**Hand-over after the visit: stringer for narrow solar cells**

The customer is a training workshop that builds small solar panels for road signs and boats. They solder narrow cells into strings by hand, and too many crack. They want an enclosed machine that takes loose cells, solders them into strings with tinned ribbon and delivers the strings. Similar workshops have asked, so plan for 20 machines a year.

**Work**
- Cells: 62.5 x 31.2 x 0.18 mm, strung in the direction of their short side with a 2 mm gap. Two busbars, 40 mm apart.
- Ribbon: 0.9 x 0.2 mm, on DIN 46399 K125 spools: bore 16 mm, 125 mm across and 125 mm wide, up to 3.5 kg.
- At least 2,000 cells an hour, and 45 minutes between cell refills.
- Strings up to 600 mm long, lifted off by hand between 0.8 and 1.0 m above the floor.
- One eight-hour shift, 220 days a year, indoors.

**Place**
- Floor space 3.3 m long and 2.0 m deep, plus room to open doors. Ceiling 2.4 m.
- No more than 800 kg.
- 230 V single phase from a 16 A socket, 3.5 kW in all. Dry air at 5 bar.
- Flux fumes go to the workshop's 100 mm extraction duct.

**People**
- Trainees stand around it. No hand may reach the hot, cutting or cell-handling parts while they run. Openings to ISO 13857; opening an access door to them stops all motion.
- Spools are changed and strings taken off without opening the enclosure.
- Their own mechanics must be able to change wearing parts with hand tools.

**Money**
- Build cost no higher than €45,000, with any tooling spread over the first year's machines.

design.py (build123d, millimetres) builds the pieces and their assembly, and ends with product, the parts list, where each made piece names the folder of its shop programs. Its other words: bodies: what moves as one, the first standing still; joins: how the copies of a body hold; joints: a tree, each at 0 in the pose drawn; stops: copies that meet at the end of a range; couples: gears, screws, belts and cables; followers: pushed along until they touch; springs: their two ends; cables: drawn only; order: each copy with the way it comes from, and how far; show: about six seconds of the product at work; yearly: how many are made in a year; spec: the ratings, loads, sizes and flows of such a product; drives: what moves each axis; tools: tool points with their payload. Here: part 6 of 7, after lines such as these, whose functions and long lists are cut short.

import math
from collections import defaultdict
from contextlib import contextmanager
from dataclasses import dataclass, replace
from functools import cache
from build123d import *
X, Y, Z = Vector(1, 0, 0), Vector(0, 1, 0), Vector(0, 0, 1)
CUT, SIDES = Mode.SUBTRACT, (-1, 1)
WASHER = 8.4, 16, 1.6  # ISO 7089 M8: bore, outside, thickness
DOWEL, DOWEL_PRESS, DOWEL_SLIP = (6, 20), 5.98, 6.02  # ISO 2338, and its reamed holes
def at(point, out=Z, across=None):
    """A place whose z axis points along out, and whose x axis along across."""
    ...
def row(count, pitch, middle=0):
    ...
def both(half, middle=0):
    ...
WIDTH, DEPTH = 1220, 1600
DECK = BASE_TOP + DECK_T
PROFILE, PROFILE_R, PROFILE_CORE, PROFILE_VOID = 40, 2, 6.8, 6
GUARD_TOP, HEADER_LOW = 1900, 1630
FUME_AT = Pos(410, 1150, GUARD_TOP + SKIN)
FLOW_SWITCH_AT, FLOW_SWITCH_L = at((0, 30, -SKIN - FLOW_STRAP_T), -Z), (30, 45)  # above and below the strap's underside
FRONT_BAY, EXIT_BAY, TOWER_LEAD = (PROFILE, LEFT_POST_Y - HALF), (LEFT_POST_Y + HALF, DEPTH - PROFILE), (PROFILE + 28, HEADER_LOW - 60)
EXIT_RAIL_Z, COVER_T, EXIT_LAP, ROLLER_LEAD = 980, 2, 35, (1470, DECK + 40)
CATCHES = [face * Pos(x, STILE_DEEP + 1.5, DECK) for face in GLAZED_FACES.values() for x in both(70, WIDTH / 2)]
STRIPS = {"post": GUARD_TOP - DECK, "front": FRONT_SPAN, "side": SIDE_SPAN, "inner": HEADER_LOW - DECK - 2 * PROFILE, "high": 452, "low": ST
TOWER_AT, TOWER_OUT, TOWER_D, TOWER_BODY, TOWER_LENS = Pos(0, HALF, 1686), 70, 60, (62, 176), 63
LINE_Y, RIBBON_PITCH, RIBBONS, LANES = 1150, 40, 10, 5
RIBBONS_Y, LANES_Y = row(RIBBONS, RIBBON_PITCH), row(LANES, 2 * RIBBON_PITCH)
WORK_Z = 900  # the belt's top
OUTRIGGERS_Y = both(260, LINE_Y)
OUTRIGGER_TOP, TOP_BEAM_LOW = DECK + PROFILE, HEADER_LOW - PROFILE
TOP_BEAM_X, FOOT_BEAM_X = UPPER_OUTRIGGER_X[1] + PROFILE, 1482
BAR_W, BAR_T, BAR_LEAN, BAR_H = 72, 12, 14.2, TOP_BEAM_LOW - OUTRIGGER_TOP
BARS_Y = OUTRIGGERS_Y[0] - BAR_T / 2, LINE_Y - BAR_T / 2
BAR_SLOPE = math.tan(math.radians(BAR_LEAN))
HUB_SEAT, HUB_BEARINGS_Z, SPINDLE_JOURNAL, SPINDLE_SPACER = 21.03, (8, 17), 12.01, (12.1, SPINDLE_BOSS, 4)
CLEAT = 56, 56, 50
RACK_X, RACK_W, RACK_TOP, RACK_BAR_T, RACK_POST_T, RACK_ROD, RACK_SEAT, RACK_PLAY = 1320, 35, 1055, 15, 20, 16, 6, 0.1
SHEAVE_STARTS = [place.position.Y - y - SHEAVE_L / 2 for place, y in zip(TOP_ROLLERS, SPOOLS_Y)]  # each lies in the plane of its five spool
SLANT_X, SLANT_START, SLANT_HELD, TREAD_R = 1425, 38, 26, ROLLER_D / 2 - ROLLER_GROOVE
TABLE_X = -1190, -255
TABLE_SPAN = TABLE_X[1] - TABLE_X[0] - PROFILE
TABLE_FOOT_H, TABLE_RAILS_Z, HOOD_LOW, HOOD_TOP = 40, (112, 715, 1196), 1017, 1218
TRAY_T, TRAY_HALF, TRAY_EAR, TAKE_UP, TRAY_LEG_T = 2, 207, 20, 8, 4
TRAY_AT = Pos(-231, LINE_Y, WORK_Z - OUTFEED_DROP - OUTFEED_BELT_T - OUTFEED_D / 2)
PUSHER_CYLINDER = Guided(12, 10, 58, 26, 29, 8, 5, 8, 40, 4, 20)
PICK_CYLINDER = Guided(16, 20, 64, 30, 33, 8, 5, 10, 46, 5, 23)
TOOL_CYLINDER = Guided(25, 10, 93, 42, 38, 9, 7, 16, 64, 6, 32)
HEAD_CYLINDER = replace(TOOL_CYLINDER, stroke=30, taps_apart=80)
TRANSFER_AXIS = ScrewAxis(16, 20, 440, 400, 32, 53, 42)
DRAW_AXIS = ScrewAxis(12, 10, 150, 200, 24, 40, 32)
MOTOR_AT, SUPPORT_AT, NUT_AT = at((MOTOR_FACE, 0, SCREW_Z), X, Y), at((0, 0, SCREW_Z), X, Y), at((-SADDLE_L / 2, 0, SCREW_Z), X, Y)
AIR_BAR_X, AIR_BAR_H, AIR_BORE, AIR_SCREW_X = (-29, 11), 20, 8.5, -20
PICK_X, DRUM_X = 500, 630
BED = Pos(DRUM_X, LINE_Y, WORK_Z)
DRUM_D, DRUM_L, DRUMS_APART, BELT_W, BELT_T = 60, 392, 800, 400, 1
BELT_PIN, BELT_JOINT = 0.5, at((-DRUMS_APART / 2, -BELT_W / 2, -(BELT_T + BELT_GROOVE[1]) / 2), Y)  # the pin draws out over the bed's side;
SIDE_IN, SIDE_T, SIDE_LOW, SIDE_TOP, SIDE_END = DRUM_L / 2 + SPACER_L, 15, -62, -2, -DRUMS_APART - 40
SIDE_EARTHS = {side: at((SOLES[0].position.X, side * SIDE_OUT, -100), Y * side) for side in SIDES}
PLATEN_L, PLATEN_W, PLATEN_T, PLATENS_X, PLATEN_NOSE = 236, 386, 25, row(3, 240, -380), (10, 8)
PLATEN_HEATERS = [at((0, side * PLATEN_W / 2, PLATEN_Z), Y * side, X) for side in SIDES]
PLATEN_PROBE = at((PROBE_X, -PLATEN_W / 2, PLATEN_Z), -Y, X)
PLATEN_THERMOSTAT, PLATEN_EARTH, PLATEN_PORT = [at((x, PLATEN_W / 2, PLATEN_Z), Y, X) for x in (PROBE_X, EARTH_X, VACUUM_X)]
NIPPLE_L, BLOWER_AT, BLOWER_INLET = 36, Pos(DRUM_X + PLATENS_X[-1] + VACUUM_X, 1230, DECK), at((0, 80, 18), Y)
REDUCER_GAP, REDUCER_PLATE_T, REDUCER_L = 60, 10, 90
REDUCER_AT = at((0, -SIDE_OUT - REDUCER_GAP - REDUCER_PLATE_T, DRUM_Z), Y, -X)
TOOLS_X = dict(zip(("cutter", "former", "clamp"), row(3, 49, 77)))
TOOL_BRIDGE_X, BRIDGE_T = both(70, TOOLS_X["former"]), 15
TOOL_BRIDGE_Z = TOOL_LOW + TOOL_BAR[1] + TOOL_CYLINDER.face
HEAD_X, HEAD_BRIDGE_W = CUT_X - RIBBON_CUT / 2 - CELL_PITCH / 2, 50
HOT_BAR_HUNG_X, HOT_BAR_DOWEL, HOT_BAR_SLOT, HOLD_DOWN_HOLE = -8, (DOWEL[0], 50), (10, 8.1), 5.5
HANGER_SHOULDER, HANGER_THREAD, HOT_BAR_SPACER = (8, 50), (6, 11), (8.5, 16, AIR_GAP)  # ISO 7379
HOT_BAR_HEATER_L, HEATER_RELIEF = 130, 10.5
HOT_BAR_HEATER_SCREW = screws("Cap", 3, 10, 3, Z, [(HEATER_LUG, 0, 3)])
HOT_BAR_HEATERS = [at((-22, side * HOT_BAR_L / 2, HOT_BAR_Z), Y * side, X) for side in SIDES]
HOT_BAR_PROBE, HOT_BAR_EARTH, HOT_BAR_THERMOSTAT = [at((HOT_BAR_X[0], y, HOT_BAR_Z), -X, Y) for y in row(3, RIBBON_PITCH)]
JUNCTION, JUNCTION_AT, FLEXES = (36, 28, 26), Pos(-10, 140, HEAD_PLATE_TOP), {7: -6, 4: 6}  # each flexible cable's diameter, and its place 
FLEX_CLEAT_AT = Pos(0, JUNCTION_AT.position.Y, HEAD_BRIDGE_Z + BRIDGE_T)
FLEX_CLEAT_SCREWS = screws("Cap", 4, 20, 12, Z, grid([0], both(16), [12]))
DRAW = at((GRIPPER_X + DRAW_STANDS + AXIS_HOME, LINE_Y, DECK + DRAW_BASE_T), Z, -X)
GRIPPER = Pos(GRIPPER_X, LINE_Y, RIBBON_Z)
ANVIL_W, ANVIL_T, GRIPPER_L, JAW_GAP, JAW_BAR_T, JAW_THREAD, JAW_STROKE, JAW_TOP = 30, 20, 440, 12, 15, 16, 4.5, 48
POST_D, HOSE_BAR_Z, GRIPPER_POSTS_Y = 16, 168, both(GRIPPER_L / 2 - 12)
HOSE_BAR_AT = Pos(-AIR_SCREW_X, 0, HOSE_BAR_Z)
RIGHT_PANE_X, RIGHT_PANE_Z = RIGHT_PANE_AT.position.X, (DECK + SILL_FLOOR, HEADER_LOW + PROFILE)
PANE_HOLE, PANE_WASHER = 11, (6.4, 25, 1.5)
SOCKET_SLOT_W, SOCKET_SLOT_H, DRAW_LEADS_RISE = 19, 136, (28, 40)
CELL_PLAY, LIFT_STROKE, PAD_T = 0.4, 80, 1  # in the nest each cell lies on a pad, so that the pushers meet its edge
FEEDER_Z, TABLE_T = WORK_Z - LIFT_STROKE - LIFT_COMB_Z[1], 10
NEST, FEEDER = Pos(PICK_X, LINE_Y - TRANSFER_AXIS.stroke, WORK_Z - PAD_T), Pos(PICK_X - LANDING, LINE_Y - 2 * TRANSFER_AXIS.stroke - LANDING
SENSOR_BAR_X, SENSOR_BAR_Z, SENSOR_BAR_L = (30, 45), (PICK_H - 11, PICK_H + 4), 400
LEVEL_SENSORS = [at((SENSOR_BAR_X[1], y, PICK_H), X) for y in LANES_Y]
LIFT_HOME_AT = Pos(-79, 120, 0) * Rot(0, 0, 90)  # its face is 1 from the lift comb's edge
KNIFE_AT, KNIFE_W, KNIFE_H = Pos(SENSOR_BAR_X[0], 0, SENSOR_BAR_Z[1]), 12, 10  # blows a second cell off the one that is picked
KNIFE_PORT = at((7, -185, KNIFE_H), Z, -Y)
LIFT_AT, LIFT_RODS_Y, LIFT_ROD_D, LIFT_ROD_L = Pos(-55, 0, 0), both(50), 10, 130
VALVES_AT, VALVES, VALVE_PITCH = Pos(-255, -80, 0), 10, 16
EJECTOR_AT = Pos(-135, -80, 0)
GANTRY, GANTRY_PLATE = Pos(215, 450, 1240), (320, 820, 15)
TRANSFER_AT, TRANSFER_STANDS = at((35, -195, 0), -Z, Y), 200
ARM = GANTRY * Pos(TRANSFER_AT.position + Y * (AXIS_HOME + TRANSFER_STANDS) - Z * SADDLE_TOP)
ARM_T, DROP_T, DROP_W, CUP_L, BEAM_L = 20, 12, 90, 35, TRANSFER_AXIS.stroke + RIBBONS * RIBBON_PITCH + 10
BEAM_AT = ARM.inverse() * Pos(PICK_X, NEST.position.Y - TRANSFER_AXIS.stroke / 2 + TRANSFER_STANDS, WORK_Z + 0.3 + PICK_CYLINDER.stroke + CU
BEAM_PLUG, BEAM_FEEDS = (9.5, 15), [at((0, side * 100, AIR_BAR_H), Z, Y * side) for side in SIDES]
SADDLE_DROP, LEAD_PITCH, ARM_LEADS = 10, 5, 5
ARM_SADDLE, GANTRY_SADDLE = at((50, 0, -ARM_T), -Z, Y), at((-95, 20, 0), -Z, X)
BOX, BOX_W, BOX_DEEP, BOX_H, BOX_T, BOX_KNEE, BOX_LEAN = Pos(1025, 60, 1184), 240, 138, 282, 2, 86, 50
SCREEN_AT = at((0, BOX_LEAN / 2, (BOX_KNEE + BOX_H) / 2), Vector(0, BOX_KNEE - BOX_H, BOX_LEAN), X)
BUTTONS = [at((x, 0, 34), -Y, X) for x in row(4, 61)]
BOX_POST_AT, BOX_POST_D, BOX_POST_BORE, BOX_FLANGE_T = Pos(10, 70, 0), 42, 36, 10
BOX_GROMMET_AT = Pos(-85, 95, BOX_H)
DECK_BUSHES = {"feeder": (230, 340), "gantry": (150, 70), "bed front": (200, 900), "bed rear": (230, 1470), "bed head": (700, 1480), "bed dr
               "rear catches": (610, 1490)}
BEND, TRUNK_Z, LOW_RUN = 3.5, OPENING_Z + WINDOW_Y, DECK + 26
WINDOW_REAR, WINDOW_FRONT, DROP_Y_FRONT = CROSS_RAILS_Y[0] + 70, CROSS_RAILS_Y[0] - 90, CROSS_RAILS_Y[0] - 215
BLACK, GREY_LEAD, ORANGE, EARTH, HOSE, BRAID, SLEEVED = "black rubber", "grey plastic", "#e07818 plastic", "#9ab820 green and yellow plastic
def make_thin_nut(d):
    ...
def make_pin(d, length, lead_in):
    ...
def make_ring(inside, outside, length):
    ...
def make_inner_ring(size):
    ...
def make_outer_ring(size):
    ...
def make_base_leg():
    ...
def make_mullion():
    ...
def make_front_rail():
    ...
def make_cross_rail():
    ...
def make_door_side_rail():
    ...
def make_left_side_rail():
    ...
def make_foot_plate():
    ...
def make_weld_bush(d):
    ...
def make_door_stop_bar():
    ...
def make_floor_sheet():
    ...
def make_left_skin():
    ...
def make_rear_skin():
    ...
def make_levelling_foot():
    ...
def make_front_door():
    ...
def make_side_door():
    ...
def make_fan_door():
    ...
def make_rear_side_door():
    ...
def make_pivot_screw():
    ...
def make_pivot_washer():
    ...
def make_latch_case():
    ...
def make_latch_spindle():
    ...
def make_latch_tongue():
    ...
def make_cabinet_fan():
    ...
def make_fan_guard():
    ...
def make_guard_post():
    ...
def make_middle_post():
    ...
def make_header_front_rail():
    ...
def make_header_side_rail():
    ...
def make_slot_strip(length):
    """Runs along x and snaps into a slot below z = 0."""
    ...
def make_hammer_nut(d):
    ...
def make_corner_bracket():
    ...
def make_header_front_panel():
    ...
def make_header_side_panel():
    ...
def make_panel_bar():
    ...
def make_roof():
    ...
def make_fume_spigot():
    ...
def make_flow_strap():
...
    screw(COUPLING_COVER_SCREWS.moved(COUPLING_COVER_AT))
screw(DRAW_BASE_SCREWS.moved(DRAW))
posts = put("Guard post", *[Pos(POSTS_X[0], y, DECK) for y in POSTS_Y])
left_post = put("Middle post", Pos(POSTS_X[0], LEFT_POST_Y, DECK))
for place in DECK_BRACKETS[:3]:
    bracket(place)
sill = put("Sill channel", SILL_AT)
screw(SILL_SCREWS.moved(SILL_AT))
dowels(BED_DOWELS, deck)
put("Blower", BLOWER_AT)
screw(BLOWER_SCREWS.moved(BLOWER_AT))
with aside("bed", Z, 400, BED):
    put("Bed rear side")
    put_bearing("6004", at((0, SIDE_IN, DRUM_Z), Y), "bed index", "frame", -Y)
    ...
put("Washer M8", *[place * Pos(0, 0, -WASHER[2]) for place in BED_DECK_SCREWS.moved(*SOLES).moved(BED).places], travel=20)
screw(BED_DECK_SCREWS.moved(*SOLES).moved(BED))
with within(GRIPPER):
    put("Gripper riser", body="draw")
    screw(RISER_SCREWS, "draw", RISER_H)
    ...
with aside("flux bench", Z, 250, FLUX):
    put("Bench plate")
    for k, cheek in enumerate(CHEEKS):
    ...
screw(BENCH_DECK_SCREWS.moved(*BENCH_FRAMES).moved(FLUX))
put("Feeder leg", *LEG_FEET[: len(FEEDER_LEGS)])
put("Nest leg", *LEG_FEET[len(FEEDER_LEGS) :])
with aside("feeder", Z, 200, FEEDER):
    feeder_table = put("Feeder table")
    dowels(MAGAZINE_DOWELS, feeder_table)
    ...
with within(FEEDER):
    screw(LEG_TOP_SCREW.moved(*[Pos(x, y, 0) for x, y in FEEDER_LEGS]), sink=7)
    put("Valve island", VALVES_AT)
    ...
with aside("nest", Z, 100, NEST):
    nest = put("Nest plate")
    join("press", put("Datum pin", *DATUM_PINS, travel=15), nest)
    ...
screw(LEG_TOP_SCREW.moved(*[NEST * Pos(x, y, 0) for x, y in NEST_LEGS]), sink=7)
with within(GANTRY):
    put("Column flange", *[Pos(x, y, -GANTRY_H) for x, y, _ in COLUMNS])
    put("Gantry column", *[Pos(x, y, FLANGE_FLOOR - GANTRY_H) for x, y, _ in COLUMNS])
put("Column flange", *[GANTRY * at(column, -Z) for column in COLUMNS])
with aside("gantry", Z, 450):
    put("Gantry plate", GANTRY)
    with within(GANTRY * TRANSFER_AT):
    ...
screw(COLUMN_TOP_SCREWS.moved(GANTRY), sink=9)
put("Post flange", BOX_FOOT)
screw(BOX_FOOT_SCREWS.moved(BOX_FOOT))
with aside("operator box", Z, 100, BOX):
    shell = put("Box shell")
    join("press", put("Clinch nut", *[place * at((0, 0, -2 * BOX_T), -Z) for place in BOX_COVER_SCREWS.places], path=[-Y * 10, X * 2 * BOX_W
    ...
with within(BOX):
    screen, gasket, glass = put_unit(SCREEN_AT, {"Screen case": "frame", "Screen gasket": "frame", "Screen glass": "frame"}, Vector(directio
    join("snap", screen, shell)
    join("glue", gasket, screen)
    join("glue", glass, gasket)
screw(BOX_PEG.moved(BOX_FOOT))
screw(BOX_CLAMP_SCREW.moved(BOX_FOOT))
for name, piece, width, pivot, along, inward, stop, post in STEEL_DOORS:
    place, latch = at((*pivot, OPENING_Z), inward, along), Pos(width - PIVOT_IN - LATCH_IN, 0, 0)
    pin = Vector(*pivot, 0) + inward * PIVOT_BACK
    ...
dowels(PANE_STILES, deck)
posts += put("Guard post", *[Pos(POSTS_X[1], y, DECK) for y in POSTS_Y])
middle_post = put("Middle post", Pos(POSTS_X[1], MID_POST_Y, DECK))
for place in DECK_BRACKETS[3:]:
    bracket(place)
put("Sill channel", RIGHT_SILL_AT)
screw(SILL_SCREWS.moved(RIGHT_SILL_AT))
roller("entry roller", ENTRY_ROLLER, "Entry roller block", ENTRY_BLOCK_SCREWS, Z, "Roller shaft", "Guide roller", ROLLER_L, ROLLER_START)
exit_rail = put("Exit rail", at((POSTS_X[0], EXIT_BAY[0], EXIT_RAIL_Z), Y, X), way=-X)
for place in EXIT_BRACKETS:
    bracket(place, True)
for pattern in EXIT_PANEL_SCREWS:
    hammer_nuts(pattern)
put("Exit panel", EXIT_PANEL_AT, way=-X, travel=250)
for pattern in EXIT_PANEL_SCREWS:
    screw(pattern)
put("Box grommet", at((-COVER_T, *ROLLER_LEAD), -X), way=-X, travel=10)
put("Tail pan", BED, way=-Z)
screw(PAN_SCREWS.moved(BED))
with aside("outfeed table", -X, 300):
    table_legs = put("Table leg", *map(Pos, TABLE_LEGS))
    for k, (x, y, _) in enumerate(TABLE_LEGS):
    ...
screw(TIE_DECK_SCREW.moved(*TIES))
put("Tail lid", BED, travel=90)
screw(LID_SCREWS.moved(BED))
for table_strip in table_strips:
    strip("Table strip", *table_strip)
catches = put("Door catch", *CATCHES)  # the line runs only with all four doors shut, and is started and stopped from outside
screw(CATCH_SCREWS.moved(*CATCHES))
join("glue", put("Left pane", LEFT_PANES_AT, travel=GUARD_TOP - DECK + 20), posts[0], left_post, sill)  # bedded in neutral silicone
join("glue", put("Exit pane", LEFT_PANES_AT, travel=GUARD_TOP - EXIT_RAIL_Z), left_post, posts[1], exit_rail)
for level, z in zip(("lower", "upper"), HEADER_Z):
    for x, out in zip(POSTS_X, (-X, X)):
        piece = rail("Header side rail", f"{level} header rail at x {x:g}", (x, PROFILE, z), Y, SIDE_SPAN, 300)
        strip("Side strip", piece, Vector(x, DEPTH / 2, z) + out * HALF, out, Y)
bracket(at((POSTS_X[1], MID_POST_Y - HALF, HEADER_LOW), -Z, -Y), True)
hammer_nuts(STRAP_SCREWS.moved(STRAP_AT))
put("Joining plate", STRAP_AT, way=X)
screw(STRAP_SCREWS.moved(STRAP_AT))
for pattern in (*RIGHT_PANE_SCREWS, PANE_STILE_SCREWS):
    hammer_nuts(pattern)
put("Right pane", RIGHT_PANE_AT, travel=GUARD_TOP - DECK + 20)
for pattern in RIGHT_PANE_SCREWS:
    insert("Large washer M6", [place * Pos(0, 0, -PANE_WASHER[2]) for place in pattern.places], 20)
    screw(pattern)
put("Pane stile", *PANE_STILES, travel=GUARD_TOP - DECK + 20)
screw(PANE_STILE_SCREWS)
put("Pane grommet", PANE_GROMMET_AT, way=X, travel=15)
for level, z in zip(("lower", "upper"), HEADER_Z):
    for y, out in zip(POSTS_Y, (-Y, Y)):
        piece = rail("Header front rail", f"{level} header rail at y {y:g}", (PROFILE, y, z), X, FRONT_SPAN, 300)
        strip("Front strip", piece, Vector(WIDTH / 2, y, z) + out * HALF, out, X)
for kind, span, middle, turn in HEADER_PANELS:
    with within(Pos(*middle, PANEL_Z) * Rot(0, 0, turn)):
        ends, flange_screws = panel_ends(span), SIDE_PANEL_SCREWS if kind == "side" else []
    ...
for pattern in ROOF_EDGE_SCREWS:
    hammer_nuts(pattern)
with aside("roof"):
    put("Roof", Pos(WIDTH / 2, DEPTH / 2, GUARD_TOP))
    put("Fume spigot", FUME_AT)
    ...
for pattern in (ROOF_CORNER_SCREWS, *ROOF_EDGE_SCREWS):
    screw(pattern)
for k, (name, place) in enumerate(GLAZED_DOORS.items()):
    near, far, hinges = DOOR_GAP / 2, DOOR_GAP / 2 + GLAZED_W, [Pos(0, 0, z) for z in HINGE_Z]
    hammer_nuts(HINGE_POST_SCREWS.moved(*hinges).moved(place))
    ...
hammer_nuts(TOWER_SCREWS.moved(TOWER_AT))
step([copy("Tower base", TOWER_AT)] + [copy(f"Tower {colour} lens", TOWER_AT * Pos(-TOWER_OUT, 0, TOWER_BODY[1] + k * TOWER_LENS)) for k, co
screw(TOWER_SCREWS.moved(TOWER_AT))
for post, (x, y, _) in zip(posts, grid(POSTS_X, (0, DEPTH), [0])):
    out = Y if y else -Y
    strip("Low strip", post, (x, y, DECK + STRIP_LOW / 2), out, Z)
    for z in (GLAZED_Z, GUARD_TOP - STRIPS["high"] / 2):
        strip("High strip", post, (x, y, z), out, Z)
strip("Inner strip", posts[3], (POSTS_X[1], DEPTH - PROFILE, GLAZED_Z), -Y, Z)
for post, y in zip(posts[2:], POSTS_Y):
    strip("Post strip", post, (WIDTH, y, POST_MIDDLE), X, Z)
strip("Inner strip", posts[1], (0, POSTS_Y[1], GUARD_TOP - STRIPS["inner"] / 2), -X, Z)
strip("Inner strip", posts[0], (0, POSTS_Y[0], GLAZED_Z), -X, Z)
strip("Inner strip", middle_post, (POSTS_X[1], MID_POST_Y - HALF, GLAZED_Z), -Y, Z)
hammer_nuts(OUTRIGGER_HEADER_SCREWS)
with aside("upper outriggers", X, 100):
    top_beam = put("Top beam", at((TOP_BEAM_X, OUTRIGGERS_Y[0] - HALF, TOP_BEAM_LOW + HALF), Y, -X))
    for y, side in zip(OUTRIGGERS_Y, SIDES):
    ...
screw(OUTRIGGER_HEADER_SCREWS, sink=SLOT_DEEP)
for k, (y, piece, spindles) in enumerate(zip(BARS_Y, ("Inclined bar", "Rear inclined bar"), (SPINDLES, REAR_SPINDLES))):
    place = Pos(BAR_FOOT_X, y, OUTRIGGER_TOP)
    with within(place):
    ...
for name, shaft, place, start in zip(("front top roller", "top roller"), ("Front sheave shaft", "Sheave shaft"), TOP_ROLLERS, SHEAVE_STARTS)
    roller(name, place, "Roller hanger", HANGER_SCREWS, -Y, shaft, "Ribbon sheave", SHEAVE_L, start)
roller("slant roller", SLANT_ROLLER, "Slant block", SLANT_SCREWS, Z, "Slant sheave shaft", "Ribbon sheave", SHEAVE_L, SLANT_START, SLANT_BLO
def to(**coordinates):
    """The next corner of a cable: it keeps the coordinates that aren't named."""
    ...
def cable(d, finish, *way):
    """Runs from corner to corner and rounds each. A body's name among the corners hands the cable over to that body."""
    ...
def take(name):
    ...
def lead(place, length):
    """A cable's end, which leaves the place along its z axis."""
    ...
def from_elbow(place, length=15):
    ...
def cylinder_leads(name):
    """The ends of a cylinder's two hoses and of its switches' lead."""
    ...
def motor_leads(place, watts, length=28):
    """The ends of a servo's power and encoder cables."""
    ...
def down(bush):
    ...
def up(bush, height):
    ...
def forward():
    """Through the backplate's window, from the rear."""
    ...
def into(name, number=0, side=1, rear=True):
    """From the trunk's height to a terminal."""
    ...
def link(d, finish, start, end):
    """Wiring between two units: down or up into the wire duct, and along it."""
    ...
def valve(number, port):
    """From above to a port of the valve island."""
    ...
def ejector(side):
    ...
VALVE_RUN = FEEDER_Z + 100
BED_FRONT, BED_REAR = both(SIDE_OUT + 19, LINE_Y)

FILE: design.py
# Gantry: the leads of the pick arm hang in a loop beside it.
for d, finish, start in motor_leads(GANTRY * TRANSFER_AT * MOTOR_AT, 400, 60):
    cable(d, finish, *start, *down("gantry"), *into("Servo drive", 0, -1, False))
for k, place in enumerate(TRANSFER_AXIS.sensor_places):
    cable(3, GREY_LEAD, *lead(GANTRY * TRANSFER_AT * place * at((0, 6, 8), Y), 13 + 4 * k), to(y=120), to(z=1090), *down("gantry"), *into("Controller", rear=False))

UNDER_ARM, LOOP_LOW = ARM.position.Z - ARM_T - SADDLE_DROP, VALVE_RUN + 40
beam_hoses = [(4, HOSE, ("pick lift", *from_elbow(ARM * BEAM_AT * feed, 30), to(x=PICK_X + 24, z=1030), "transfer", to(y=(ARM * BEAM_AT * feed).position.Y, z=1080))) for feed in BEAM_FEEDS]
for k, (d, finish, start) in enumerate([*cylinder_leads("pick lift"), *beam_hoses]):
    across = row(ARM_LEADS, LEAD_PITCH)[k]
    cable(d, finish, "transfer", *start, to(z=UNDER_ARM), to(y=ARM.position.Y + across), to(x=190), to(z=LOOP_LOW), "frame", to(x=(GANTRY * GANTRY_SADDLE).position.X + across), to(z=GANTRY.position.Z - SADDLE_DROP), to(y=150 + 5 * k),
          *((to(z=VALVE_RUN), *valve(0, k)) if k < 2 else (to(z=1080), *down("gantry"), *into("Controller", rear=False)) if k == 2 else (to(z=VALVE_RUN + 10), *ejector(SIDES[k - 3]))))

# Cell feed
cable(5, BLACK, *lead(FEEDER * LIFT_AT * at((-27, 0, -TABLE_T - 34), -X), 50), *down("feeder"), *into("Stepper driver", 0, -1, False))
for k, place in enumerate(LEVEL_SENSORS):
    cable(2, BLACK, *lead(FEEDER * place * Pos(0, 0, 10), 15 + 3 * k), to(z=LOW_RUN), to(y=310), *down("feeder"), *into("Controller", rear=False))
cable(3, GREY_LEAD, *lead(FEEDER * LIFT_HOME_AT * at((0, 6, 8), Y), 40), *down("feeder"), *into("Controller", rear=False))
cable(7, GREY_LEAD, *lead(FEEDER * VALVES_AT * at((80, 30, 9), Y), 70), *down("feeder"), *into("Controller", rear=False))
cable(4, GREY_LEAD, *lead(FEEDER * EJECTOR_AT * at((0, 37, 25), Y), 70), *down("feeder"), *into("Controller", rear=False))
cable(4, HOSE, *lead(FEEDER * EJECTOR_AT * at((0, -37, 40), -Y), 20), to(z=VALVE_RUN), *valve(8, 0))
cable(4, HOSE, *from_elbow(FEEDER * KNIFE_AT * KNIFE_PORT, 30), to(x=PICK_X - 183), *valve(9, 0))
for number, name, x in ((1, "x pusher", 372), (2, "y pusher", 598)):
    for k, (d, finish, start) in enumerate(cylinder_leads(name)):
        cable(d, finish, *start, to(x=x), to(z=DECK + 8 + 5 * k), to(y=420), *((to(x=300 + 5 * number, y=285), to(z=VALVE_RUN), *valve(number, k)) if k < 2 else (to(x=310, z=LOW_RUN), *down("feeder"), *into("Controller", rear=False))))

# Bed
for d, finish, start in motor_leads(BED * REDUCER_AT * Pos(0, 0, -REDUCER_L), 400):
    cable(d, finish, *start, *down("bed drive"), *into("Servo drive", 1, -1))


def from_platen(number, place, height, along=0):
    """A lead from a platen's edge, out through the side's notch."""
    spot = (BED * Pos(PLATENS_X[number] + along, 0, 0) * place * Pos(0, 0, height)).position
    return spot, Vector(spot.X, BED_FRONT if spot.Y < LINE_Y else BED_REAR, spot.Z)


for number in range(3):
    for place, bush in zip(PLATEN_HEATERS, ("bed front", "bed rear")):
        for along, unit in zip(both(1.6), (("Heater relay", number, -1), ("Terminal row", 1))):  # live and neutral
            cable(3, SLEEVED, *from_platen(number, place, 4, along), to(z=LOW_RUN + 4 + 7 * number + along), *down(bush), *into(*unit))
    cable(2, BRAID, *from_platen(number, PLATEN_PROBE, 12), to(z=LOW_RUN + 24 + 3 * number), *down("bed front"), *into("Temperature module"))
    cable(3, EARTH, *from_platen(number, PLATEN_EARTH, 12), to(z=LOW_RUN + 12 + 12 * number), *down("bed rear"), *into("Terminal row", 1))
for place, bush in zip(SIDE_EARTHS.values(), ("bed front", "bed rear")):
    cable(3, EARTH, *lead(BED * place * Pos(0, 0, 12), 14), *down(bush), *into("Terminal row", 1))
# The four thermal cut-outs lie in series, from the safety relay to the heater contactor's coil.
cable(2, BRAID, *from_platen(0, PLATEN_THERMOSTAT, 12, -3), to(z=LOW_RUN + 18), *down("bed rear"), *into("Safety relay"))
for number in (0, 1):
    start, end = from_platen(number, PLATEN_THERMOSTAT, 12, 3), from_platen(number + 1, PLATEN_THERMOSTAT, 12, -3)
    cable(2, BRAID, *start, to(y=BED_REAR + 8, z=WORK_Z + SIDE_LOW), to(x=end[1].X), *reversed(end))
cable(2, BRAID, *from_platen(2, PLATEN_THERMOSTAT, 12, 3), to(z=LOW_RUN + 42), *down("bed rear"), *into("Terminal row"))
link(2, GREY_LEAD, ["Terminal row"], ["Contactor", 2])
suction = (BLOWER_AT * BLOWER_INLET).position
cable(16, "white rubber", *lead(BED * Pos(PLATENS_X[-1], 0, 0) * PLATEN_PORT * Pos(0, 0, NIPPLE_L), 75), to(z=suction.Z), suction)
cable(6, BLACK, *lead(BLOWER_AT * at((48, 0, 80), X), 30), to(y=BED_REAR + 40), *down("bed head"), *into("Contactor", 2))
# On the solder head all leads meet in the junction box. Only two flexible cables bend with its stroke, in a loop up to the cleat.
HEAD = BED * Pos(HEAD_X, 0, 0)
junction, flex_cleat = (HEAD * JUNCTION_AT).position, (HEAD * FLEX_CLEAT_AT).position
for side, place in zip(SIDES, HOT_BAR_HEATERS):
    for along in both(1.6):
        cable(2, BRAID, "solder head", *lead(HEAD * place * Pos(along, 0, 4), 9), to(x=junction.X - 14.5 + along, z=junction.Z + 8), to(y=junction.Y + side * JUNCTION[1] / 2))
for k, (finish, place) in enumerate(((BRAID, HOT_BAR_PROBE), (EARTH, HOT_BAR_EARTH), *[(BRAID, HOT_BAR_THERMOSTAT * Pos(x, 0, 0)) for x in both(3)])):
    cable(2, finish, "solder head", *lead(HEAD * place * Pos(0, 0, 12), 8), to(z=junction.Z + 22 - 3 * k), to(y=junction.Y - 70), to(x=junction.X - 10, y=junction.Y - 35), to(y=junction.Y - JUNCTION[1] / 2))
for (d, across), unit in zip(FLEXES.items(), (("Terminal row", 1), ("Temperature module",))):
    cable(d, BLACK, "solder head", junction + (-JUNCTION[0] / 2, across, 12), to(x=junction.X - 60), "frame", to(z=flex_cleat.Z + FLEX_CLEAT_SCREWS.grip / 2), to(x=flex_cleat.X + 65 - across),
          to(y=BED_REAR + 10), to(z=LOW_RUN + 30), *down("bed head"), *into(*unit))
link(3, BLACK, ["Heater relay", 3], ["Terminal row", 1])
link(2, GREY_LEAD, ["Terminal row", 1], ["Terminal row", 0])
for number, name in enumerate((*TOOLS_X, "solder head"), 3):
    for k, (d, finish, start) in enumerate(cylinder_leads(name)):
        lane = to(x=DRUM_X - 8 + 5 * k) if name == "solder head" else to(x=DRUM_X + 41 + 9 * take("tool leads"), z=WORK_Z + 68)
        cable(d, finish, *start, to(y=LINE_Y + 100), lane | to(y=LINE_Y + 170), to(y=BED_REAR + 30), to(z=LOW_RUN + 6), *down("bed head"),
              *((*forward(), *up("feeder", VALVE_RUN), *valve(number, k)) if k < 2 else into("Controller")))
# The outfeed's motor roller
cable(5, BLACK, *lead(TRAY_AT * at((0, TRAY_HALF + 8, 0), Y), 21), to(x=TABLE_X[1] + 60, z=ROLLER_LEAD[1] + 20), to(x=-60, y=ROLLER_LEAD[0], z=ROLLER_LEAD[1]), to(x=60), *down("bed rear"), *into("Terminal row"))
link(3, BLACK, ["Safety relay"], ["Terminal row"])

# Ribbon draw
for k, rise in enumerate(DRAW_LEADS_RISE):  # the encoder's cable comes in through the right pane, over the power cable
    d, finish, start = motor_leads(DRAW * MOTOR_AT, 200, rise)[k]
    inward = [to(x=DECK_BUSHES["draw"][0])] if start[0].X > RIGHT_PANE_X else []
    cable(d, finish, *start, *inward, *down("draw"), *into("Servo drive", 2, -1))
for place in DRAW_AXIS.sensor_places:
    cable(3, GREY_LEAD, *lead(DRAW * place * at((0, 6, 14), Y), 40), *down("draw"), *into("Controller"))
for y in RIBBONS_Y:
    upper, lower = from_elbow(GRIPPER * HOSE_BAR_AT * at((0, y, 0), -Z, X), 45), from_elbow(GRIPPER * Pos(0, y, JAW_TOP), 65)
    cable(4, HOSE, "draw", *upper, upper[1] + X * 28 - Z * 48, *reversed(lower))
cable(4, HOSE, "draw", *from_elbow(GRIPPER * HOSE_BAR_AT * at((0, 0, AIR_BAR_H), Z, -X), 20), to(z=1260), "frame", to(x=DRUM_X + TOOLS_X["former"]), to(z=WORK_Z + TOOL_BRIDGE_Z + BRIDGE_T + 6), to(y=BED_FRONT - 10),
      to(z=WORK_Z + 50), *down("bed drive"), *forward(), *up("feeder", VALVE_RUN), *valve(7, 0))

# Spool arm: each payoff motor runs while its loop sensor sees no dancer.
for k, place in enumerate(PLACES["Payoff motor"]):
    bar_y = BARS_Y[k // 5] + BAR_T / 2 - SIDES[k // 5] * (BAR_T / 2 + 3 + 3.2 * (k % 5))
    edge = place.position + X * 27
    cable(3, BLACK, *lead(place * at((0, 0, -103), -Z), 12), to(x=edge.X), to(y=bar_y), to(x=edge.X - (edge.Z - 830) * BAR_SLOPE, z=830), to(x=FOOT_BEAM_X - 50 - 3 * k, z=OUTRIGGER_TOP + CLEAT[2] + 10), to(y=bar_y + 110, z=OUTRIGGER_TOP + 6),
          to(y=OUTRIGGERS_Y[1] + 60 + 3 * k), *down("spool arm"), *into("Payoff board", k // 5, -1))
for k, y in enumerate(RIBBONS_Y):
    cable(3, GREY_LEAD, (RACK_X, LINE_Y + y, OUTRIGGER_TOP - 15), to(z=DECK + 10), to(x=WIDTH + 60 - 3 * k), to(y=OUTRIGGERS_Y[1] - 45), to(z=OUTRIGGER_TOP + 12), to(y=OUTRIGGERS_Y[1] + 90), *down("spool arm"), *into("Controller"))

# Operator box, door catches, outer buttons and tower
POST_TOP = (BOX * BOX_POST_AT).position


def down_post():
    k = take("post")
    spot = POST_TOP + Vector(4 * math.sqrt(k), 0).rotate(Axis.Z, 137.5 * k)
    return to(x=spot.X, y=spot.Y + 12, z=POST_TOP.Z + 75), to(y=spot.Y, z=POST_TOP.Z + 5), to(z=TRUNK_Z)


cable(6, GREY_LEAD, *lead(BOX * SCREEN_AT * at((10, 0, -32), -Z), 40), *down_post(), *into("Controller", rear=False))
for place, unit in zip(BUTTONS, ("Controller", "Controller", "Safety relay", "Safety relay")):
    cable(3, GREY_LEAD, *lead(BOX * place * at((0, 10, -47), -Z), 72), to(z=POST_TOP.Z + 125), *down_post(), *into(unit, rear=False))
for place in CATCHES:
    rear = place.position.Y > WINDOW_REAR
    cable(3, GREY_LEAD, *lead(place * at((0, 20, 14), Y), 30), *down("rear catches" if rear else "catches"), *into("Safety relay", rear=rear))
for place, unit in zip(OUTER_CONTACTS, ("Safety relay", "Safety relay", "Safety relay", "Controller", "Controller", "Safety relay")):
    cable(3, GREY_LEAD, *lead(place * at((0, 0, -47), -Z), 50), *into(unit, rear=place.position.Y > WINDOW_REAR))
grommet = (BOX * BOX_GROMMET_AT).position
cable(6, BLACK, (TOWER_AT * Pos(-16, 0, -10)).position, to(z=TOWER_LEAD[1]), to(y=TOWER_LEAD[0]), to(x=PROFILE + 20), to(x=PROFILE + 90, z=HEADER_LOW - 8), to(x=grommet.X - 40), to(x=grommet.X, y=grommet.Y, z=grommet.Z + 40),
      to(z=POST_TOP.Z + 130), *down_post(), *into("Controller", rear=False))
# The extraction's flow switch: its contact lies in series with the thermal cut-outs
cable(4, GREY_LEAD, *lead(FUME_AT * FLOW_SWITCH_AT * Pos(0, 0, FLOW_SWITCH_L[1]), 20), to(y=DEPTH - 55), to(x=60), to(z=LOW_RUN), *down("bed rear"), *into("Terminal row"))


if __name__ == "__main__":
    assembly = Compound(children=[
        *[place * make_inner_ring("608") for place in PLACES["Bearing 608 inner"]],  # Bearing 608 inner
        *[place * make_outer_ring("608") for place in PLACES["Bearing 608 outer"]],  # Bearing 608 outer
        *[place * make_inner_ring("688") for place in PLACES["Bearing 688 inner"]],  # Bearing 688 inner
        *[place * make_outer_ring("688") for place in PLACES["Bearing 688 outer"]],  # Bearing 688 outer
        PLACES["Thin nut M6"][0] * make_thin_nut(6),  # Thin nut M6-1
        *[place * make_thin_nut(8) for place in PLACES["Thin nut M8"]],  # Thin nut M8
        *[place * make_thin_nut(8) for place in PLACES["Thin nut M8x1"]],  # Thin nut M8x1
        *[place * make_thin_nut(12) for place in PLACES["Thin nut M12"]],  # Thin nut M12
        *[place * make_thin_nut(16) for place in PLACES["Thin nut M16"]],  # Thin nut M16
        *[place * make_ring(*WASHER) for place in PLACES["Washer M8"]],  # Washer M8
        *[place * make_pin(*DOWEL, 0.6) for place in PLACES["Dowel"]],  # Dowel
        *[place * make_inner_ring("6801") for place in PLACES["Bearing 6801 inner"]],  # Bearing 6801 inner
        *[place * make_outer_ring("6801") for place in PLACES["Bearing 6801 outer"]],  # Bearing 6801 outer
        *[place * make_inner_ring("6804") for place in PLACES["Bearing 6804 inner"]],  # Bearing 6804 inner
        *[place * make_outer_ring("6804") for place in PLACES["Bearing 6804 outer"]],  # Bearing 6804 outer
        *[place * make_inner_ring("6004") for place in PLACES["Bearing 6004 inner"]],  # Bearing 6004 inner
        *[place * make_outer_ring("6004") for place in PLACES["Bearing 6004 outer"]],  # Bearing 6004 outer
        *[place * make_base_leg() for place in PLACES["Base leg"]],  # Base leg
        PLACES["Mullion"][0] * make_mullion(),  # Mullion-1
        *[place * make_front_rail() for place in PLACES["Front rail"]],  # Front rail
        *[place * make_cross_rail() for place in PLACES["Cross rail"]],  # Cross rail
        *[place * make_door_side_rail() for place in PLACES["Door side rail"]],  # Door side rail
        *[place * make_left_side_rail() for place in PLACES["Left side rail"]],  # Left side rail
        *[place * make_foot_plate() for place in PLACES["Foot plate"]],  # Foot plate
        *[place * make_weld_bush(6) for place in PLACES["Weld bush M6"]],  # Weld bush M6
        *[place * make_weld_bush(8) for place in PLACES["Weld bush M8"]],  # Weld bush M8
        *[place * make_door_stop_bar() for place in PLACES["Door stop bar"]],  # Door stop bar
        PLACES["Floor sheet"][0] * make_floor_sheet(),  # Floor sheet-1
        PLACES["Left skin"][0] * make_left_skin(),  # Left skin-1
        PLACES["Rear skin"][0] * make_rear_skin(),  # Rear skin-1
        *[place * make_levelling_foot() for place in PLACES["Levelling foot"]],  # Levelling foot
        *[place * make_front_door() for place in PLACES["Front door"]],  # Front door
        PLACES["Side door"][0] * make_side_door(),  # Side door-1

        PLACES["Fan door"][0] * make_fan_door(),  # Fan door-1
        PLACES["Rear side door"][0] * make_rear_side_door(),  # Rear side door-1
        *[place * make_pivot_screw() for place in PLACES["Pivot screw"]],  # Pivot screw
        *[place * make_pivot_washer() for place in PLACES["Pivot washer"]],  # Pivot washer
        *[place * make_latch_case() for place in PLACES["Latch case"]],  # Latch case
        *[place * make_latch_spindle() for place in PLACES["Latch spindle"]],  # Latch spindle
        *[place * make_latch_tongue() for place in PLACES["Latch tongue"]],  # Latch tongue
        *[place * make_cabinet_fan() for place in PLACES["Cabinet fan"]],  # Cabinet fan
        *[place * make_fan_guard() for place in PLACES["Fan guard"]],  # Fan guard
        *[place * make_guard_post() for place in PLACES["Guard post"]],  # Guard post
        *[place * make_middle_post() for place in PLACES["Middle post"]],  # Middle post
        *[place * make_header_front_rail() for place in PLACES["Header front rail"]],  # Header front rail
        *[place * make_header_side_rail() for place in PLACES["Header side rail"]],  # Header side rail
        *[place * make_slot_strip(STRIPS["post"]) for place in PLACES["Post strip"]],  # Post strip
        *[place * make_slot_strip(STRIPS["front"]) for place in PLACES["Front strip"]],  # Front strip
        *[place * make_slot_strip(STRIPS["side"]) for place in PLACES["Side strip"]],  # Side strip
        *[place * make_slot_strip(STRIPS["inner"]) for place in PLACES["Inner strip"]],  # Inner strip
        *[place * make_slot_strip(STRIPS["high"]) for place in PLACES["High strip"]],  # High strip
        *[place * make_slot_strip(STRIPS["low"]) for place in PLACES["Low strip"]],  # Low strip
        *[place * make_slot_strip(HOOD_LOW - TABLE_FOOT_H) for place in PLACES["Leg strip"]],  # Leg strip
        *[place * make_slot_strip(TABLE_SPAN) for place in PLACES["Table strip"]],  # Table strip
        *[place * make_hammer_nut(5) for place in PLACES["Hammer nut M5"]],  # Hammer nut M5
        *[place * make_hammer_nut(6) for place in PLACES["Hammer nut M6"]],  # Hammer nut M6
        *[place * make_corner_bracket() for place in PLACES["Corner bracket"]],  # Corner bracket
        *[place * make_header_front_panel() for place in PLACES["Header front panel"]],  # Header front panel
        *[place * make_header_side_panel() for place in PLACES["Header side panel"]],  # Header side panel
        *[place * make_panel_bar() for place in PLACES["Panel bar"]],  # Panel bar
        PLACES["Roof"][0] * make_roof(),  # Roof-1
        PLACES["Fume spigot"][0] * make_fume_spigot(),  # Fume spigot-1
        PLACES["Flow strap"][0] * make_flow_strap(),  # Flow strap-1
        PLACES["Flow switch"][0] * make_flow_switch(),  # Flow switch-1
        PLACES["Left pane"][0] * make_left_pane(),  # Left pane-1
        *[place * make_sill_channel() for place in PLACES["Sill channel"]],  # Sill channel
        PLACES["Entry sill"][0] * make_entry_sill(),  # Entry sill-1
        PLACES["Right pane"][0] * make_right_pane(),  # Right pane-1
        *[place * make_pane_stile() for place in PLACES["Pane stile"]],  # Pane stile
        *[place * make_ring(*PANE_WASHER) for place in PLACES["Large washer M6"]],  # Large washer M6
        PLACES["Pane grommet"][0] * make_pane_grommet(),  # Pane grommet-1
        PLACES["Joining plate"][0] * make_joining_plate(),  # Joining plate-1
        PLACES["Exit rail"][0] * make_exit_rail(),  # Exit rail-1
        PLACES["Exit pane"][0] * make_exit_pane(),  # Exit pane-1
        PLACES["Exit panel"][0] * make_exit_panel(),  # Exit panel-1
        *[place * make_door_rail() for place in PLACES["Door rail"]],  # Door rail
        *[place * make_meeting_stile() for place in PLACES["Meeting stile"]],  # Meeting stile
        *[place * make_hinge_stile() for place in PLACES["Hinge stile"]],  # Hinge stile
        *[place * make_corner_key() for place in PLACES["Corner key"]],  # Corner key
        *[place * make_door_pane() for place in PLACES["Door pane"]],  # Door pane
        *[place * make_door_handle() for place in PLACES["Door handle"]],  # Door handle
        *[place * make_hinge_post_leaf() for place in PLACES["Hinge post leaf"]],  # Hinge post leaf
        *[place * make_hinge_door_leaf() for place in PLACES["Hinge door leaf"]],  # Hinge door leaf
        *[place * make_door_catch() for place in PLACES["Door catch"]],  # Door catch
        *[place * make_strike_plate() for place in PLACES["Strike plate"]],  # Strike plate
        PLACES["Tower base"][0] * make_tower_base(),  # Tower base-1
        PLACES["Tower green lens"][0] * make_tower_lens(),  # Tower green lens-1
        PLACES["Tower amber lens"][0] * make_tower_lens(),  # Tower amber lens-1
        PLACES["Tower red lens"][0] * make_tower_lens(),  # Tower red lens-1
        *[place * make_lower_outrigger() for place in PLACES["Lower outrigger"]],  # Lower outrigger
        *[place * make_upper_outrigger() for place in PLACES["Upper outrigger"]],  # Upper outrigger
        *[place * make_cross_beam() for place in PLACES["Cross beam"]],  # Cross beam
        PLACES["Top beam"][0] * make_top_beam(),  # Top beam-1
        *[place * make_end_cap(1) for place in PLACES["End cap"]],  # End cap
        *[place * make_end_cap(2) for place in PLACES["Wide end cap"]],  # Wide end cap
        PLACES["Inclined bar"][0] * make_inclined_bar(),  # Inclined bar-1
        PLACES["Rear inclined bar"][0] * make_rear_inclined_bar(),  # Rear inclined bar-1
        *[place * make_bar_cleat() for place in PLACES["Bar cleat"]],  # Bar cleat
        *[place * make_payoff_motor() for place in PLACES["Payoff motor"]],  # Payoff motor
        *[place * make_payoff_motor_shaft() for place in PLACES["Payoff motor shaft"]],  # Payoff motor shaft
        *[place * make_spool_spindle() for place in PLACES["Spool spindle"]],  # Spool spindle
        *[place * make_spool_cone() for place in PLACES["Spool cone"]],  # Spool cone
        *[place * make_spindle_hub() for place in PLACES["Spindle hub"]],  # Spindle hub
        *[place * make_ring(*SPINDLE_SPACER) for place in PLACES["Spindle spacer"]],  # Spindle spacer
        PLACES["Rack foot bar"][0] * make_rack_foot_bar(),  # Rack foot bar-1
        PLACES["Rack top bar"][0] * make_rack_top_bar(),  # Rack top bar-1
        *[place * make_rack_post() for place in PLACES["Rack post"]],  # Rack post
        *[place * make_rack_rod() for place in PLACES["Rack rod"]],  # Rack rod
        PLACES["Eyelet strip"][0] * make_eyelet_strip(),  # Eyelet strip-1
        *[place * make_ribbon_eyelet() for place in PLACES["Ribbon eyelet"]],  # Ribbon eyelet
        *[place * make_dancer() for place in PLACES["Dancer"]],  # Dancer
        *[place * make_dancer_pulley_hub() for place in PLACES["Dancer pulley hub"]],  # Dancer pulley hub
        *[place * make_dancer_pulley() for place in PLACES["Dancer pulley"]],  # Dancer pulley
        *[place * make_pin(*DOWEL, 0.6) for place in PLACES["Dancer pin"]],  # Dancer pin
        *[place * make_loop_sensor() for place in PLACES["Loop sensor"]],  # Loop sensor
        PLACES["Guide roller"][0] * make_guide_roller(),  # Guide roller-1
        *[place * make_ribbon_sheave() for place in PLACES["Ribbon sheave"]],  # Ribbon sheave
        PLACES["Roller shaft"][0] * make_roller_shaft(),  # Roller shaft-1
        PLACES["Front sheave shaft"][0] * make_sheave_shaft(SHEAVE_STARTS[0]),  # Front sheave shaft-1
        PLACES["Sheave shaft"][0] * make_sheave_shaft(SHEAVE_STARTS[1]),  # Sheave shaft-1
        PLACES["Slant sheave shaft"][0] * make_sheave_shaft(SLANT_START),  # Slant sheave shaft-1
        *[place * make_shaft_collar() for place in PLACES["Shaft collar"]],  # Shaft collar
        PLACES["Entry roller block"][0] * make_entry_roller_block(),  # Entry roller block-1
        *[place * make_roller_hanger() for place in PLACES["Roller hanger"]],  # Roller hanger
        PLACES["Slant block"][0] * make_slant_block(),  # Slant block-1
        *[place * make_table_leg() for place in PLACES["Table leg"]],  # Table leg
        *[place * make_table_rail() for place in PLACES["Table rail"]],  # Table rail
        *[place * make_table_foot() for place in PLACES["Table foot"]],  # Table foot
        PLACES["Table hood"][0] * make_table_hood(),  # Table hood-1
        PLACES["String tray"][0] * make_string_tray(),  # String tray-1
        *[place * make_tray_leg() for place in PLACES["Tray leg"]],  # Tray leg
        PLACES["Motor roller axle"][0] * make_outfeed_axle(),  # Motor roller axle-1
        PLACES["Motor roller shell"][0] * make_outfeed_shell(),  # Motor roller shell-1
        PLACES["Tail roller axle"][0] * make_outfeed_axle(),  # Tail roller axle-1
        PLACES["Tail roller shell"][0] * make_outfeed_shell(),  # Tail roller shell-1
        PLACES["Outfeed belt"][0] * make_outfeed_belt(),  # Outfeed belt-1
        *[place * make_table_tie() for place in PLACES["Table tie"]],  # Table tie
        *[place * make_guided_body(PUSHER_CYLINDER) for place in PLACES["Pusher cylinder"]],  # Pusher cylinder
        PLACES["Pick cylinder"][0] * make_guided_body(PICK_CYLINDER),  # Pick cylinder-1
        *[place * make_guided_body(TOOL_CYLINDER) for place in PLACES["Tool cylinder"]],  # Tool cylinder
        PLACES["Head cylinder"][0] * make_guided_body(HEAD_CYLINDER),  # Head cylinder-1
        *[place * make_guided_rods(PUSHER_CYLINDER) for place in PLACES["Pusher cylinder rods"]],  # Pusher cylinder rods
        PLACES["Pick cylinder rods"][0] * make_guided_rods(PICK_CYLINDER),  # Pick cylinder rods-1
        *[place * make_guided_rods(TOOL_CYLINDER) for place in PLACES["Tool cylinder rods"]],  # Tool cylinder rods
        PLACES["Head cylinder rods"][0] * make_guided_rods(HEAD_CYLINDER),  # Head cylinder rods-1
        *[place * make_air_elbow() for place in PLACES["Air elbow"]],  # Air elbow
        *[place * make_speed_controller() for place in PLACES["Speed controller"]],  # Speed controller
        *[place * make_servo(400) for place in PLACES["Servo 400"]],  # Servo 400
        PLACES["Servo 200"][0] * make_servo(200),  # Servo 200-1
        *[place * make_servo_rotor(400) for place in PLACES["Servo 400 rotor"]],  # Servo 400 rotor
        PLACES["Servo 200 rotor"][0] * make_servo_rotor(200),  # Servo 200 rotor-1
        PLACES["Screw coupling"][0] * make_coupling(30, 35, 8),  # Screw coupling-1
        PLACES["Slip coupling"][0] * make_coupling(34, 35, 8),  # Slip coupling-1
        *[place * make_motor_bracket() for place in PLACES["Motor bracket"]],  # Motor bracket
        *[place * make_tail_block() for place in PLACES["Tail block"]],  # Tail block
        PLACES["Transfer saddle"][0] * make_saddle(TRANSFER_AXIS),  # Transfer saddle-1
        PLACES["Draw saddle"][0] * make_saddle(DRAW_AXIS),  # Draw saddle-1
        *[place * make_screw_support() for place in PLACES["Screw support"]],  # Screw support
        *[place * make_screw_support_sleeve() for place in PLACES["Screw support sleeve"]],  # Screw support sleeve
        PLACES["Transfer ball screw"][0] * make_ball_screw(TRANSFER_AXIS),  # Transfer ball screw-1
        PLACES["Draw ball screw"][0] * make_ball_screw(DRAW_AXIS),  # Draw ball screw-1
        PLACES["Transfer ball nut"][0] * make_ball_nut(TRANSFER_AXIS),  # Transfer ball nut-1
        PLACES["Draw ball nut"][0] * make_ball_nut(DRAW_AXIS),  # Draw ball nut-1
        *[place * make_guide_rail(TRANSFER_AXIS) for place in PLACES["Transfer rail"]],  # Transfer rail
        *[place * make_guide_rail(DRAW_AXIS) for place in PLACES["Draw rail"]],  # Draw rail
        *[place * make_rail_carriage() for place in PLACES["Transfer rail carriage"]],  # Transfer rail carriage
        *[place * make_rail_carriage() for place in PLACES["Draw rail carriage"]],  # Draw rail carriage
        *[place * make_limit_sensor() for place in PLACES["Limit sensor"]],  # Limit sensor
        *[place * make_end_buffer() for place in PLACES["End buffer"]],  # End buffer
        PLACES["Transfer buffer ring"][0] * make_buffer_ring(TRANSFER_AXIS),  # Transfer buffer ring-1
        PLACES["Draw buffer ring"][0] * make_buffer_ring(DRAW_AXIS),  # Draw buffer ring-1
        PLACES["Bed front side"][0] * make_bed_front_side(),  # Bed front side-1
        PLACES["Bed rear side"][0] * make_bed_rear_side(),  # Bed rear side-1
        *[place * make_bed_sole() for place in PLACES["Bed sole"]],  # Bed sole
        PLACES["Platen"][0] * make_platen(),  # Platen-1
        *[place * make_cooling_platen() for place in PLACES["Cooling platen"]],  # Cooling platen
        *[place * make_insulating_strip() for place in PLACES["Insulating strip"]],  # Insulating strip
        PLACES["Platen ledge"][0] * make_platen_ledge(),  # Platen ledge-1
        *[place * make_cartridge_heater() for place in PLACES["Cartridge heater"]],  # Cartridge heater
        *[place * make_cartridge_heater() for place in PLACES["Platen cartridge heater"]],  # Platen cartridge heater
        *[place * make_cartridge_heater(HOT_BAR_HEATER_L, HOT_BAR_HEATER_SCREW) for place in PLACES["Long cartridge heater"]],  # Long cartridge heater
        *[place * make_probe(9, 12) for place in PLACES["Thermocouple"]],  # Thermocouple
        *[place * make_probe(16, 12) for place in PLACES["Platen thermostat"]],  # Platen thermostat
        *[place * make_probe(10, 12) for place in PLACES["Earth stud"]],  # Earth stud
        PLACES["Thermostat"][0] * make_probe(16, 12),  # Thermostat-1
        PLACES["Vacuum nipple"][0] * make_vacuum_nipple(),  # Vacuum nipple-1
        PLACES["Blower"][0] * make_blower(),  # Blower-1
        PLACES["Drive drum"][0] * make_drive_drum(),  # Drive drum-1
        PLACES["Drum key"][0] * make_drum_key(),  # Drum key-1
        PLACES["Drum coupling"][0] * make_drum_coupling(),  # Drum coupling-1
        PLACES["Idler drum"][0] * make_idler_drum(),  # Idler drum-1
        PLACES["Idler axle"][0] * make_idler_axle(),  # Idler axle-1
        *[place * make_axle_spacer() for place in PLACES["Axle spacer"]],  # Axle spacer
        PLACES["Belt"][0] * make_belt(),  # Belt-1
        PLACES["Belt pin"][0] * make_pin(BELT_PIN, BELT_W, 0.1),  # Belt pin-1
        PLACES["Tail pan"][0] * make_tail_pan(),  # Tail pan-1
        PLACES["Tail lid"][0] * make_tail_lid(),  # Tail lid-1
        PLACES["Reducer plate"][0] * make_reducer_plate(),  # Reducer plate-1
        *[place * make_reducer_post() for place in PLACES["Reducer post"]],  # Reducer post
        PLACES["Reducer case"][0] * make_reducer_case(),  # Reducer case-1
        PLACES["Reducer input"][0] * make_reducer_input(),  # Reducer input-1
        PLACES["Reducer output"][0] * make_reducer_output(),  # Reducer output-1
        PLACES["Die plate"][0] * make_die_plate(),  # Die plate-1
        PLACES["Fixed blade"][0] * make_fixed_blade(),  # Fixed blade-1
        *[place * make_guide_comb() for place in PLACES["Guide comb"]],  # Guide comb
        *[place * make_guide_pillar() for place in PLACES["Guide pillar"]],  # Guide pillar
        *[place * make_guide_bush() for place in PLACES["Guide bush"]],  # Guide bush
        PLACES["Tool bridge"][0] * make_tool_bridge(),  # Tool bridge-1
        *[place * make_tool_bar() for place in PLACES["Tool bar"]],  # Tool bar
        PLACES["Cutter bar"][0] * make_cutter_bar(),  # Cutter bar-1
        PLACES["Moving blade"][0] * make_moving_blade(),  # Moving blade-1
        PLACES["Forming punch"][0] * make_forming_punch(),  # Forming punch-1
        PLACES["Clamp jaw"][0] * make_clamp_jaw(),  # Clamp jaw-1
        PLACES["Clamp pad"][0] * make_clamp_pad(),  # Clamp pad-1
        PLACES["Head bridge"][0] * make_head_bridge(),  # Head bridge-1
        PLACES["Head insulator"][0] * make_head_insulator(),  # Head insulator-1
        PLACES["Head plate"][0] * make_head_plate(),  # Head plate-1
        PLACES["Hot bar"][0] * make_hot_bar(),  # Hot bar-1
        *[place * make_ring(*HOT_BAR_SPACER) for place in PLACES["Hot bar spacer"]],  # Hot bar spacer
        PLACES["Hot bar dowel"][0] * make_pin(*HOT_BAR_DOWEL, 0.6),  # Hot bar dowel-1
        *[place * make_shoulder_screw() for place in PLACES["Shoulder screw"]],  # Shoulder screw
        *[place * make_disc_spring_stack() for place in PLACES["Disc spring stack"]],  # Disc spring stack
        *[place * make_solder_tip() for place in PLACES["Solder tip"]],  # Solder tip
        *[place * make_tip_spring() for place in PLACES["Tip spring"]],  # Tip spring
        *[place * make_hold_down_pin() for place in PLACES["Hold-down pin"]],  # Hold-down pin
        PLACES["Junction box"][0] * make_junction_box(),  # Junction box-1
        PLACES["Cable cleat"][0] * make_cable_cleat(),  # Cable cleat-1
        PLACES["Draw base"][0] * make_draw_base(),  # Draw base-1
        PLACES["Coupling cover"][0] * make_coupling_cover(),  # Coupling cover-1
        PLACES["Gripper riser"][0] * make_gripper_riser(),  # Gripper riser-1
        PLACES["Gripper anvil"][0] * make_gripper_anvil(),  # Gripper anvil-1
        PLACES["Jaw bar"][0] * make_jaw_bar(),  # Jaw bar-1
        *[place * make_jaw_cylinder() for place in PLACES["Jaw cylinder"]],  # Jaw cylinder
        *[place * make_jaw_pin() for place in PLACES["Jaw pin"]],  # Jaw pin

        *[place * make_round_post(HOSE_BAR_Z - JAW_GAP - JAW_BAR_T) for place in PLACES["Gripper post"]],  # Gripper post
        PLACES["Bench rod"][0] * make_bench_rod(),  # Bench rod-1
        *[place * make_round_leg(FEEDER_Z - TABLE_T - DECK) for place in PLACES["Feeder leg"]],  # Feeder leg
        *[place * make_round_leg(WORK_Z - PAD_T - TABLE_T - DECK) for place in PLACES["Nest leg"]],  # Nest leg
        PLACES["Hose bar"][0] * make_hose_bar(),  # Hose bar-1
        *[place * make_bench_frame() for place in PLACES["Bench frame"]],  # Bench frame
        PLACES["Bench plate"][0] * make_bench_plate(),  # Bench plate-1
        *[place * make_straightener_cheek() for place in PLACES["Straightener cheek"]],  # Straightener cheek
        *[place * make_eccentric_bush() for place in PLACES["Eccentric bush"]],  # Eccentric bush
        *[place * make_straightener_roller() for place in PLACES["Straightener roller"]],  # Straightener roller
        PLACES["Flux pot"][0] * make_flux_pot(),  # Flux pot-1
        PLACES["Flux felt"][0] * make_flux_felt(),  # Flux felt-1
        PLACES["Feeder table"][0] * make_feeder_table(),  # Feeder table-1
        PLACES["Magazine"][0] * make_magazine(),  # Magazine-1
        *[place * make_magazine_pin() for place in PLACES["Magazine pin"]],  # Magazine pin
        PLACES["Sensor bar"][0] * make_sensor_bar(),  # Sensor bar-1
        *[place * make_round_post(SENSOR_BAR_Z[0]) for place in PLACES["Sensor post"]],  # Sensor post
        PLACES["Air knife"][0] * make_air_knife(),  # Air knife-1
        *[place * make_level_sensor() for place in PLACES["Level sensor"]],  # Level sensor
        PLACES["Lift stepper"][0] * make_lift_stepper(),  # Lift stepper-1
        PLACES["Lift screw"][0] * make_lift_screw(),  # Lift screw-1
        PLACES["Lift nut"][0] * make_lift_nut(),  # Lift nut-1
        *[place * make_lift_rod() for place in PLACES["Lift rod"]],  # Lift rod
        *[place * make_ball_bush() for place in PLACES["Ball bush"]],  # Ball bush
        PLACES["Lift carrier"][0] * make_lift_carrier(),  # Lift carrier-1
        PLACES["Lift comb"][0] * make_lift_comb(),  # Lift comb-1
        PLACES["Lift tie"][0] * make_lift_tie(),  # Lift tie-1
        PLACES["Valve island"][0] * make_valve_island(),  # Valve island-1
        PLACES["Vacuum ejectors"][0] * make_vacuum_ejectors(),  # Vacuum ejectors-1
        PLACES["Nest plate"][0] * make_nest_plate(),  # Nest plate-1
        *[place * make_nest_pad() for place in PLACES["Nest pad"]],  # Nest pad
        *[place * make_pusher_sponge() for place in PLACES["Pusher sponge"]],  # Pusher sponge
        *[place * make_datum_pin() for place in PLACES["Datum pin"]],  # Datum pin
        PLACES["Pusher bar"][0] * make_pusher_bar(),  # Pusher bar-1
        PLACES["Pusher comb"][0] * make_pusher_comb(),  # Pusher comb-1
        PLACES["Pusher link"][0] * make_pusher_link(),  # Pusher link-1
        PLACES["Gantry plate"][0] * make_gantry_plate(),  # Gantry plate-1
        *[place * make_gantry_column() for place in PLACES["Gantry column"]],  # Gantry column
        *[place * make_column_flange() for place in PLACES["Column flange"]],  # Column flange
        PLACES["Pick arm"][0] * make_pick_arm(),  # Pick arm-1
        *[place * make_cable_saddle() for place in PLACES["Cable saddle"]],  # Cable saddle
        PLACES["Pick drop plate"][0] * make_pick_drop_plate(),  # Pick drop plate-1
        PLACES["Guide bar"][0] * make_guide_bar(),  # Guide bar-1
        PLACES["Pick beam"][0] * make_pick_beam(),  # Pick beam-1
        PLACES["Bore plug"][0] * make_pin(*BEAM_PLUG, 1),  # Bore plug-1
        *[place * make_suction_cup() for place in PLACES["Suction cup"]],  # Suction cup
        PLACES["Box shell"][0] * make_box_shell(),  # Box shell-1
        *[place * make_box_side() for place in PLACES["Box side"]],  # Box side
        PLACES["Box cover"][0] * make_box_cover(),  # Box cover-1
        *[place * make_clinch_nut() for place in PLACES["Clinch nut"]],  # Clinch nut
        PLACES["Box doubler"][0] * make_box_doubler(),  # Box doubler-1
        PLACES["Box post"][0] * make_box_post(),  # Box post-1
        PLACES["Post flange"][0] * make_post_flange(),  # Post flange-1
        PLACES["Screen case"][0] * make_screen_case(),  # Screen case-1
        PLACES["Screen gasket"][0] * make_screen_gasket(),  # Screen gasket-1
        PLACES["Screen glass"][0] * make_screen_glass(),  # Screen glass-1
        *[place * make_button_collar() for place in PLACES["Button collar"]],  # Button collar
        *[place * make_button_cap() for place in PLACES["Green button"]],  # Green button
        *[place * make_button_cap() for place in PLACES["Red button"]],  # Red button
        *[place * make_button_cap() for place in PLACES["Yellow button"]],  # Yellow button
        *[place * make_stop_button() for place in PLACES["Stop button"]],  # Stop button
        PLACES["Mode key switch"][0] * make_key_switch(),  # Mode key switch-1
        *[place * make_legend_ring(60) for place in PLACES["Stop collar"]],  # Stop collar
        *[place * make_legend_ring(40) for place in PLACES["Legend ring"]],  # Legend ring
        *[place * make_contact_block() for place in PLACES["Contact block"]],  # Contact block
        *[place * make_box_grommet() for place in PLACES["Box grommet"]],  # Box grommet
        PLACES["Backplate"][0] * make_backplate(),  # Backplate-1
        PLACES["Edge liner"][0] * make_edge_liner(),  # Edge liner-1
        PLACES["Mounting rail"][0] * make_mounting_rail(),  # Mounting rail-1
        *[place * make_wire_duct() for place in PLACES["Wire duct"]],  # Wire duct
        PLACES["Breaker"][0] * make_rail_unit("Breaker"),  # Breaker-1
        PLACES["Fuse block"][0] * make_rail_unit("Fuse block"),  # Fuse block-1
        *[place * make_rail_unit("Contactor") for place in PLACES["Contactor"]],  # Contactor
        PLACES["Safety relay"][0] * make_rail_unit("Safety relay"),  # Safety relay-1
        PLACES["Power supply"][0] * make_rail_unit("Power supply"),  # Power supply-1
        PLACES["Controller"][0] * make_rail_unit("Controller"),  # Controller-1
        PLACES["Temperature module"][0] * make_rail_unit("Temperature module"),  # Temperature module-1
        *[place * make_rail_unit("Terminal row") for place in PLACES["Terminal row"]],  # Terminal row
        *[place * make_panel_unit("Servo drive") for place in PLACES["Servo drive"]],  # Servo drive
        PLACES["Stepper driver"][0] * make_panel_unit("Stepper driver"),  # Stepper driver-1
        PLACES["Mains filter"][0] * make_panel_unit("Mains filter"),  # Mains filter-1
        *[place * make_panel_unit("Heater relay") for place in PLACES["Heater relay"]],  # Heater relay
        *[place * make_payoff_board() for place in PLACES["Payoff board"]],  # Payoff board
        *[place * make_board_spacer() for place in PLACES["Board spacer"]],  # Board spacer
        PLACES["Isolator knob"][0] * make_isolator_knob(),  # Isolator knob-1
        PLACES["Isolator switch"][0] * make_isolator_switch(),  # Isolator switch-1
        PLACES["Mains plug"][0] * make_mains_plug(),  # Mains plug-1
        PLACES["Mains gland"][0] * make_mains_gland(),  # Mains gland-1
        PLACES["Mains gland nut"][0] * make_mains_gland_nut(),  # Mains gland nut-1
        PLACES["Air inlet"][0] * make_air_inlet(),  # Air inlet-1
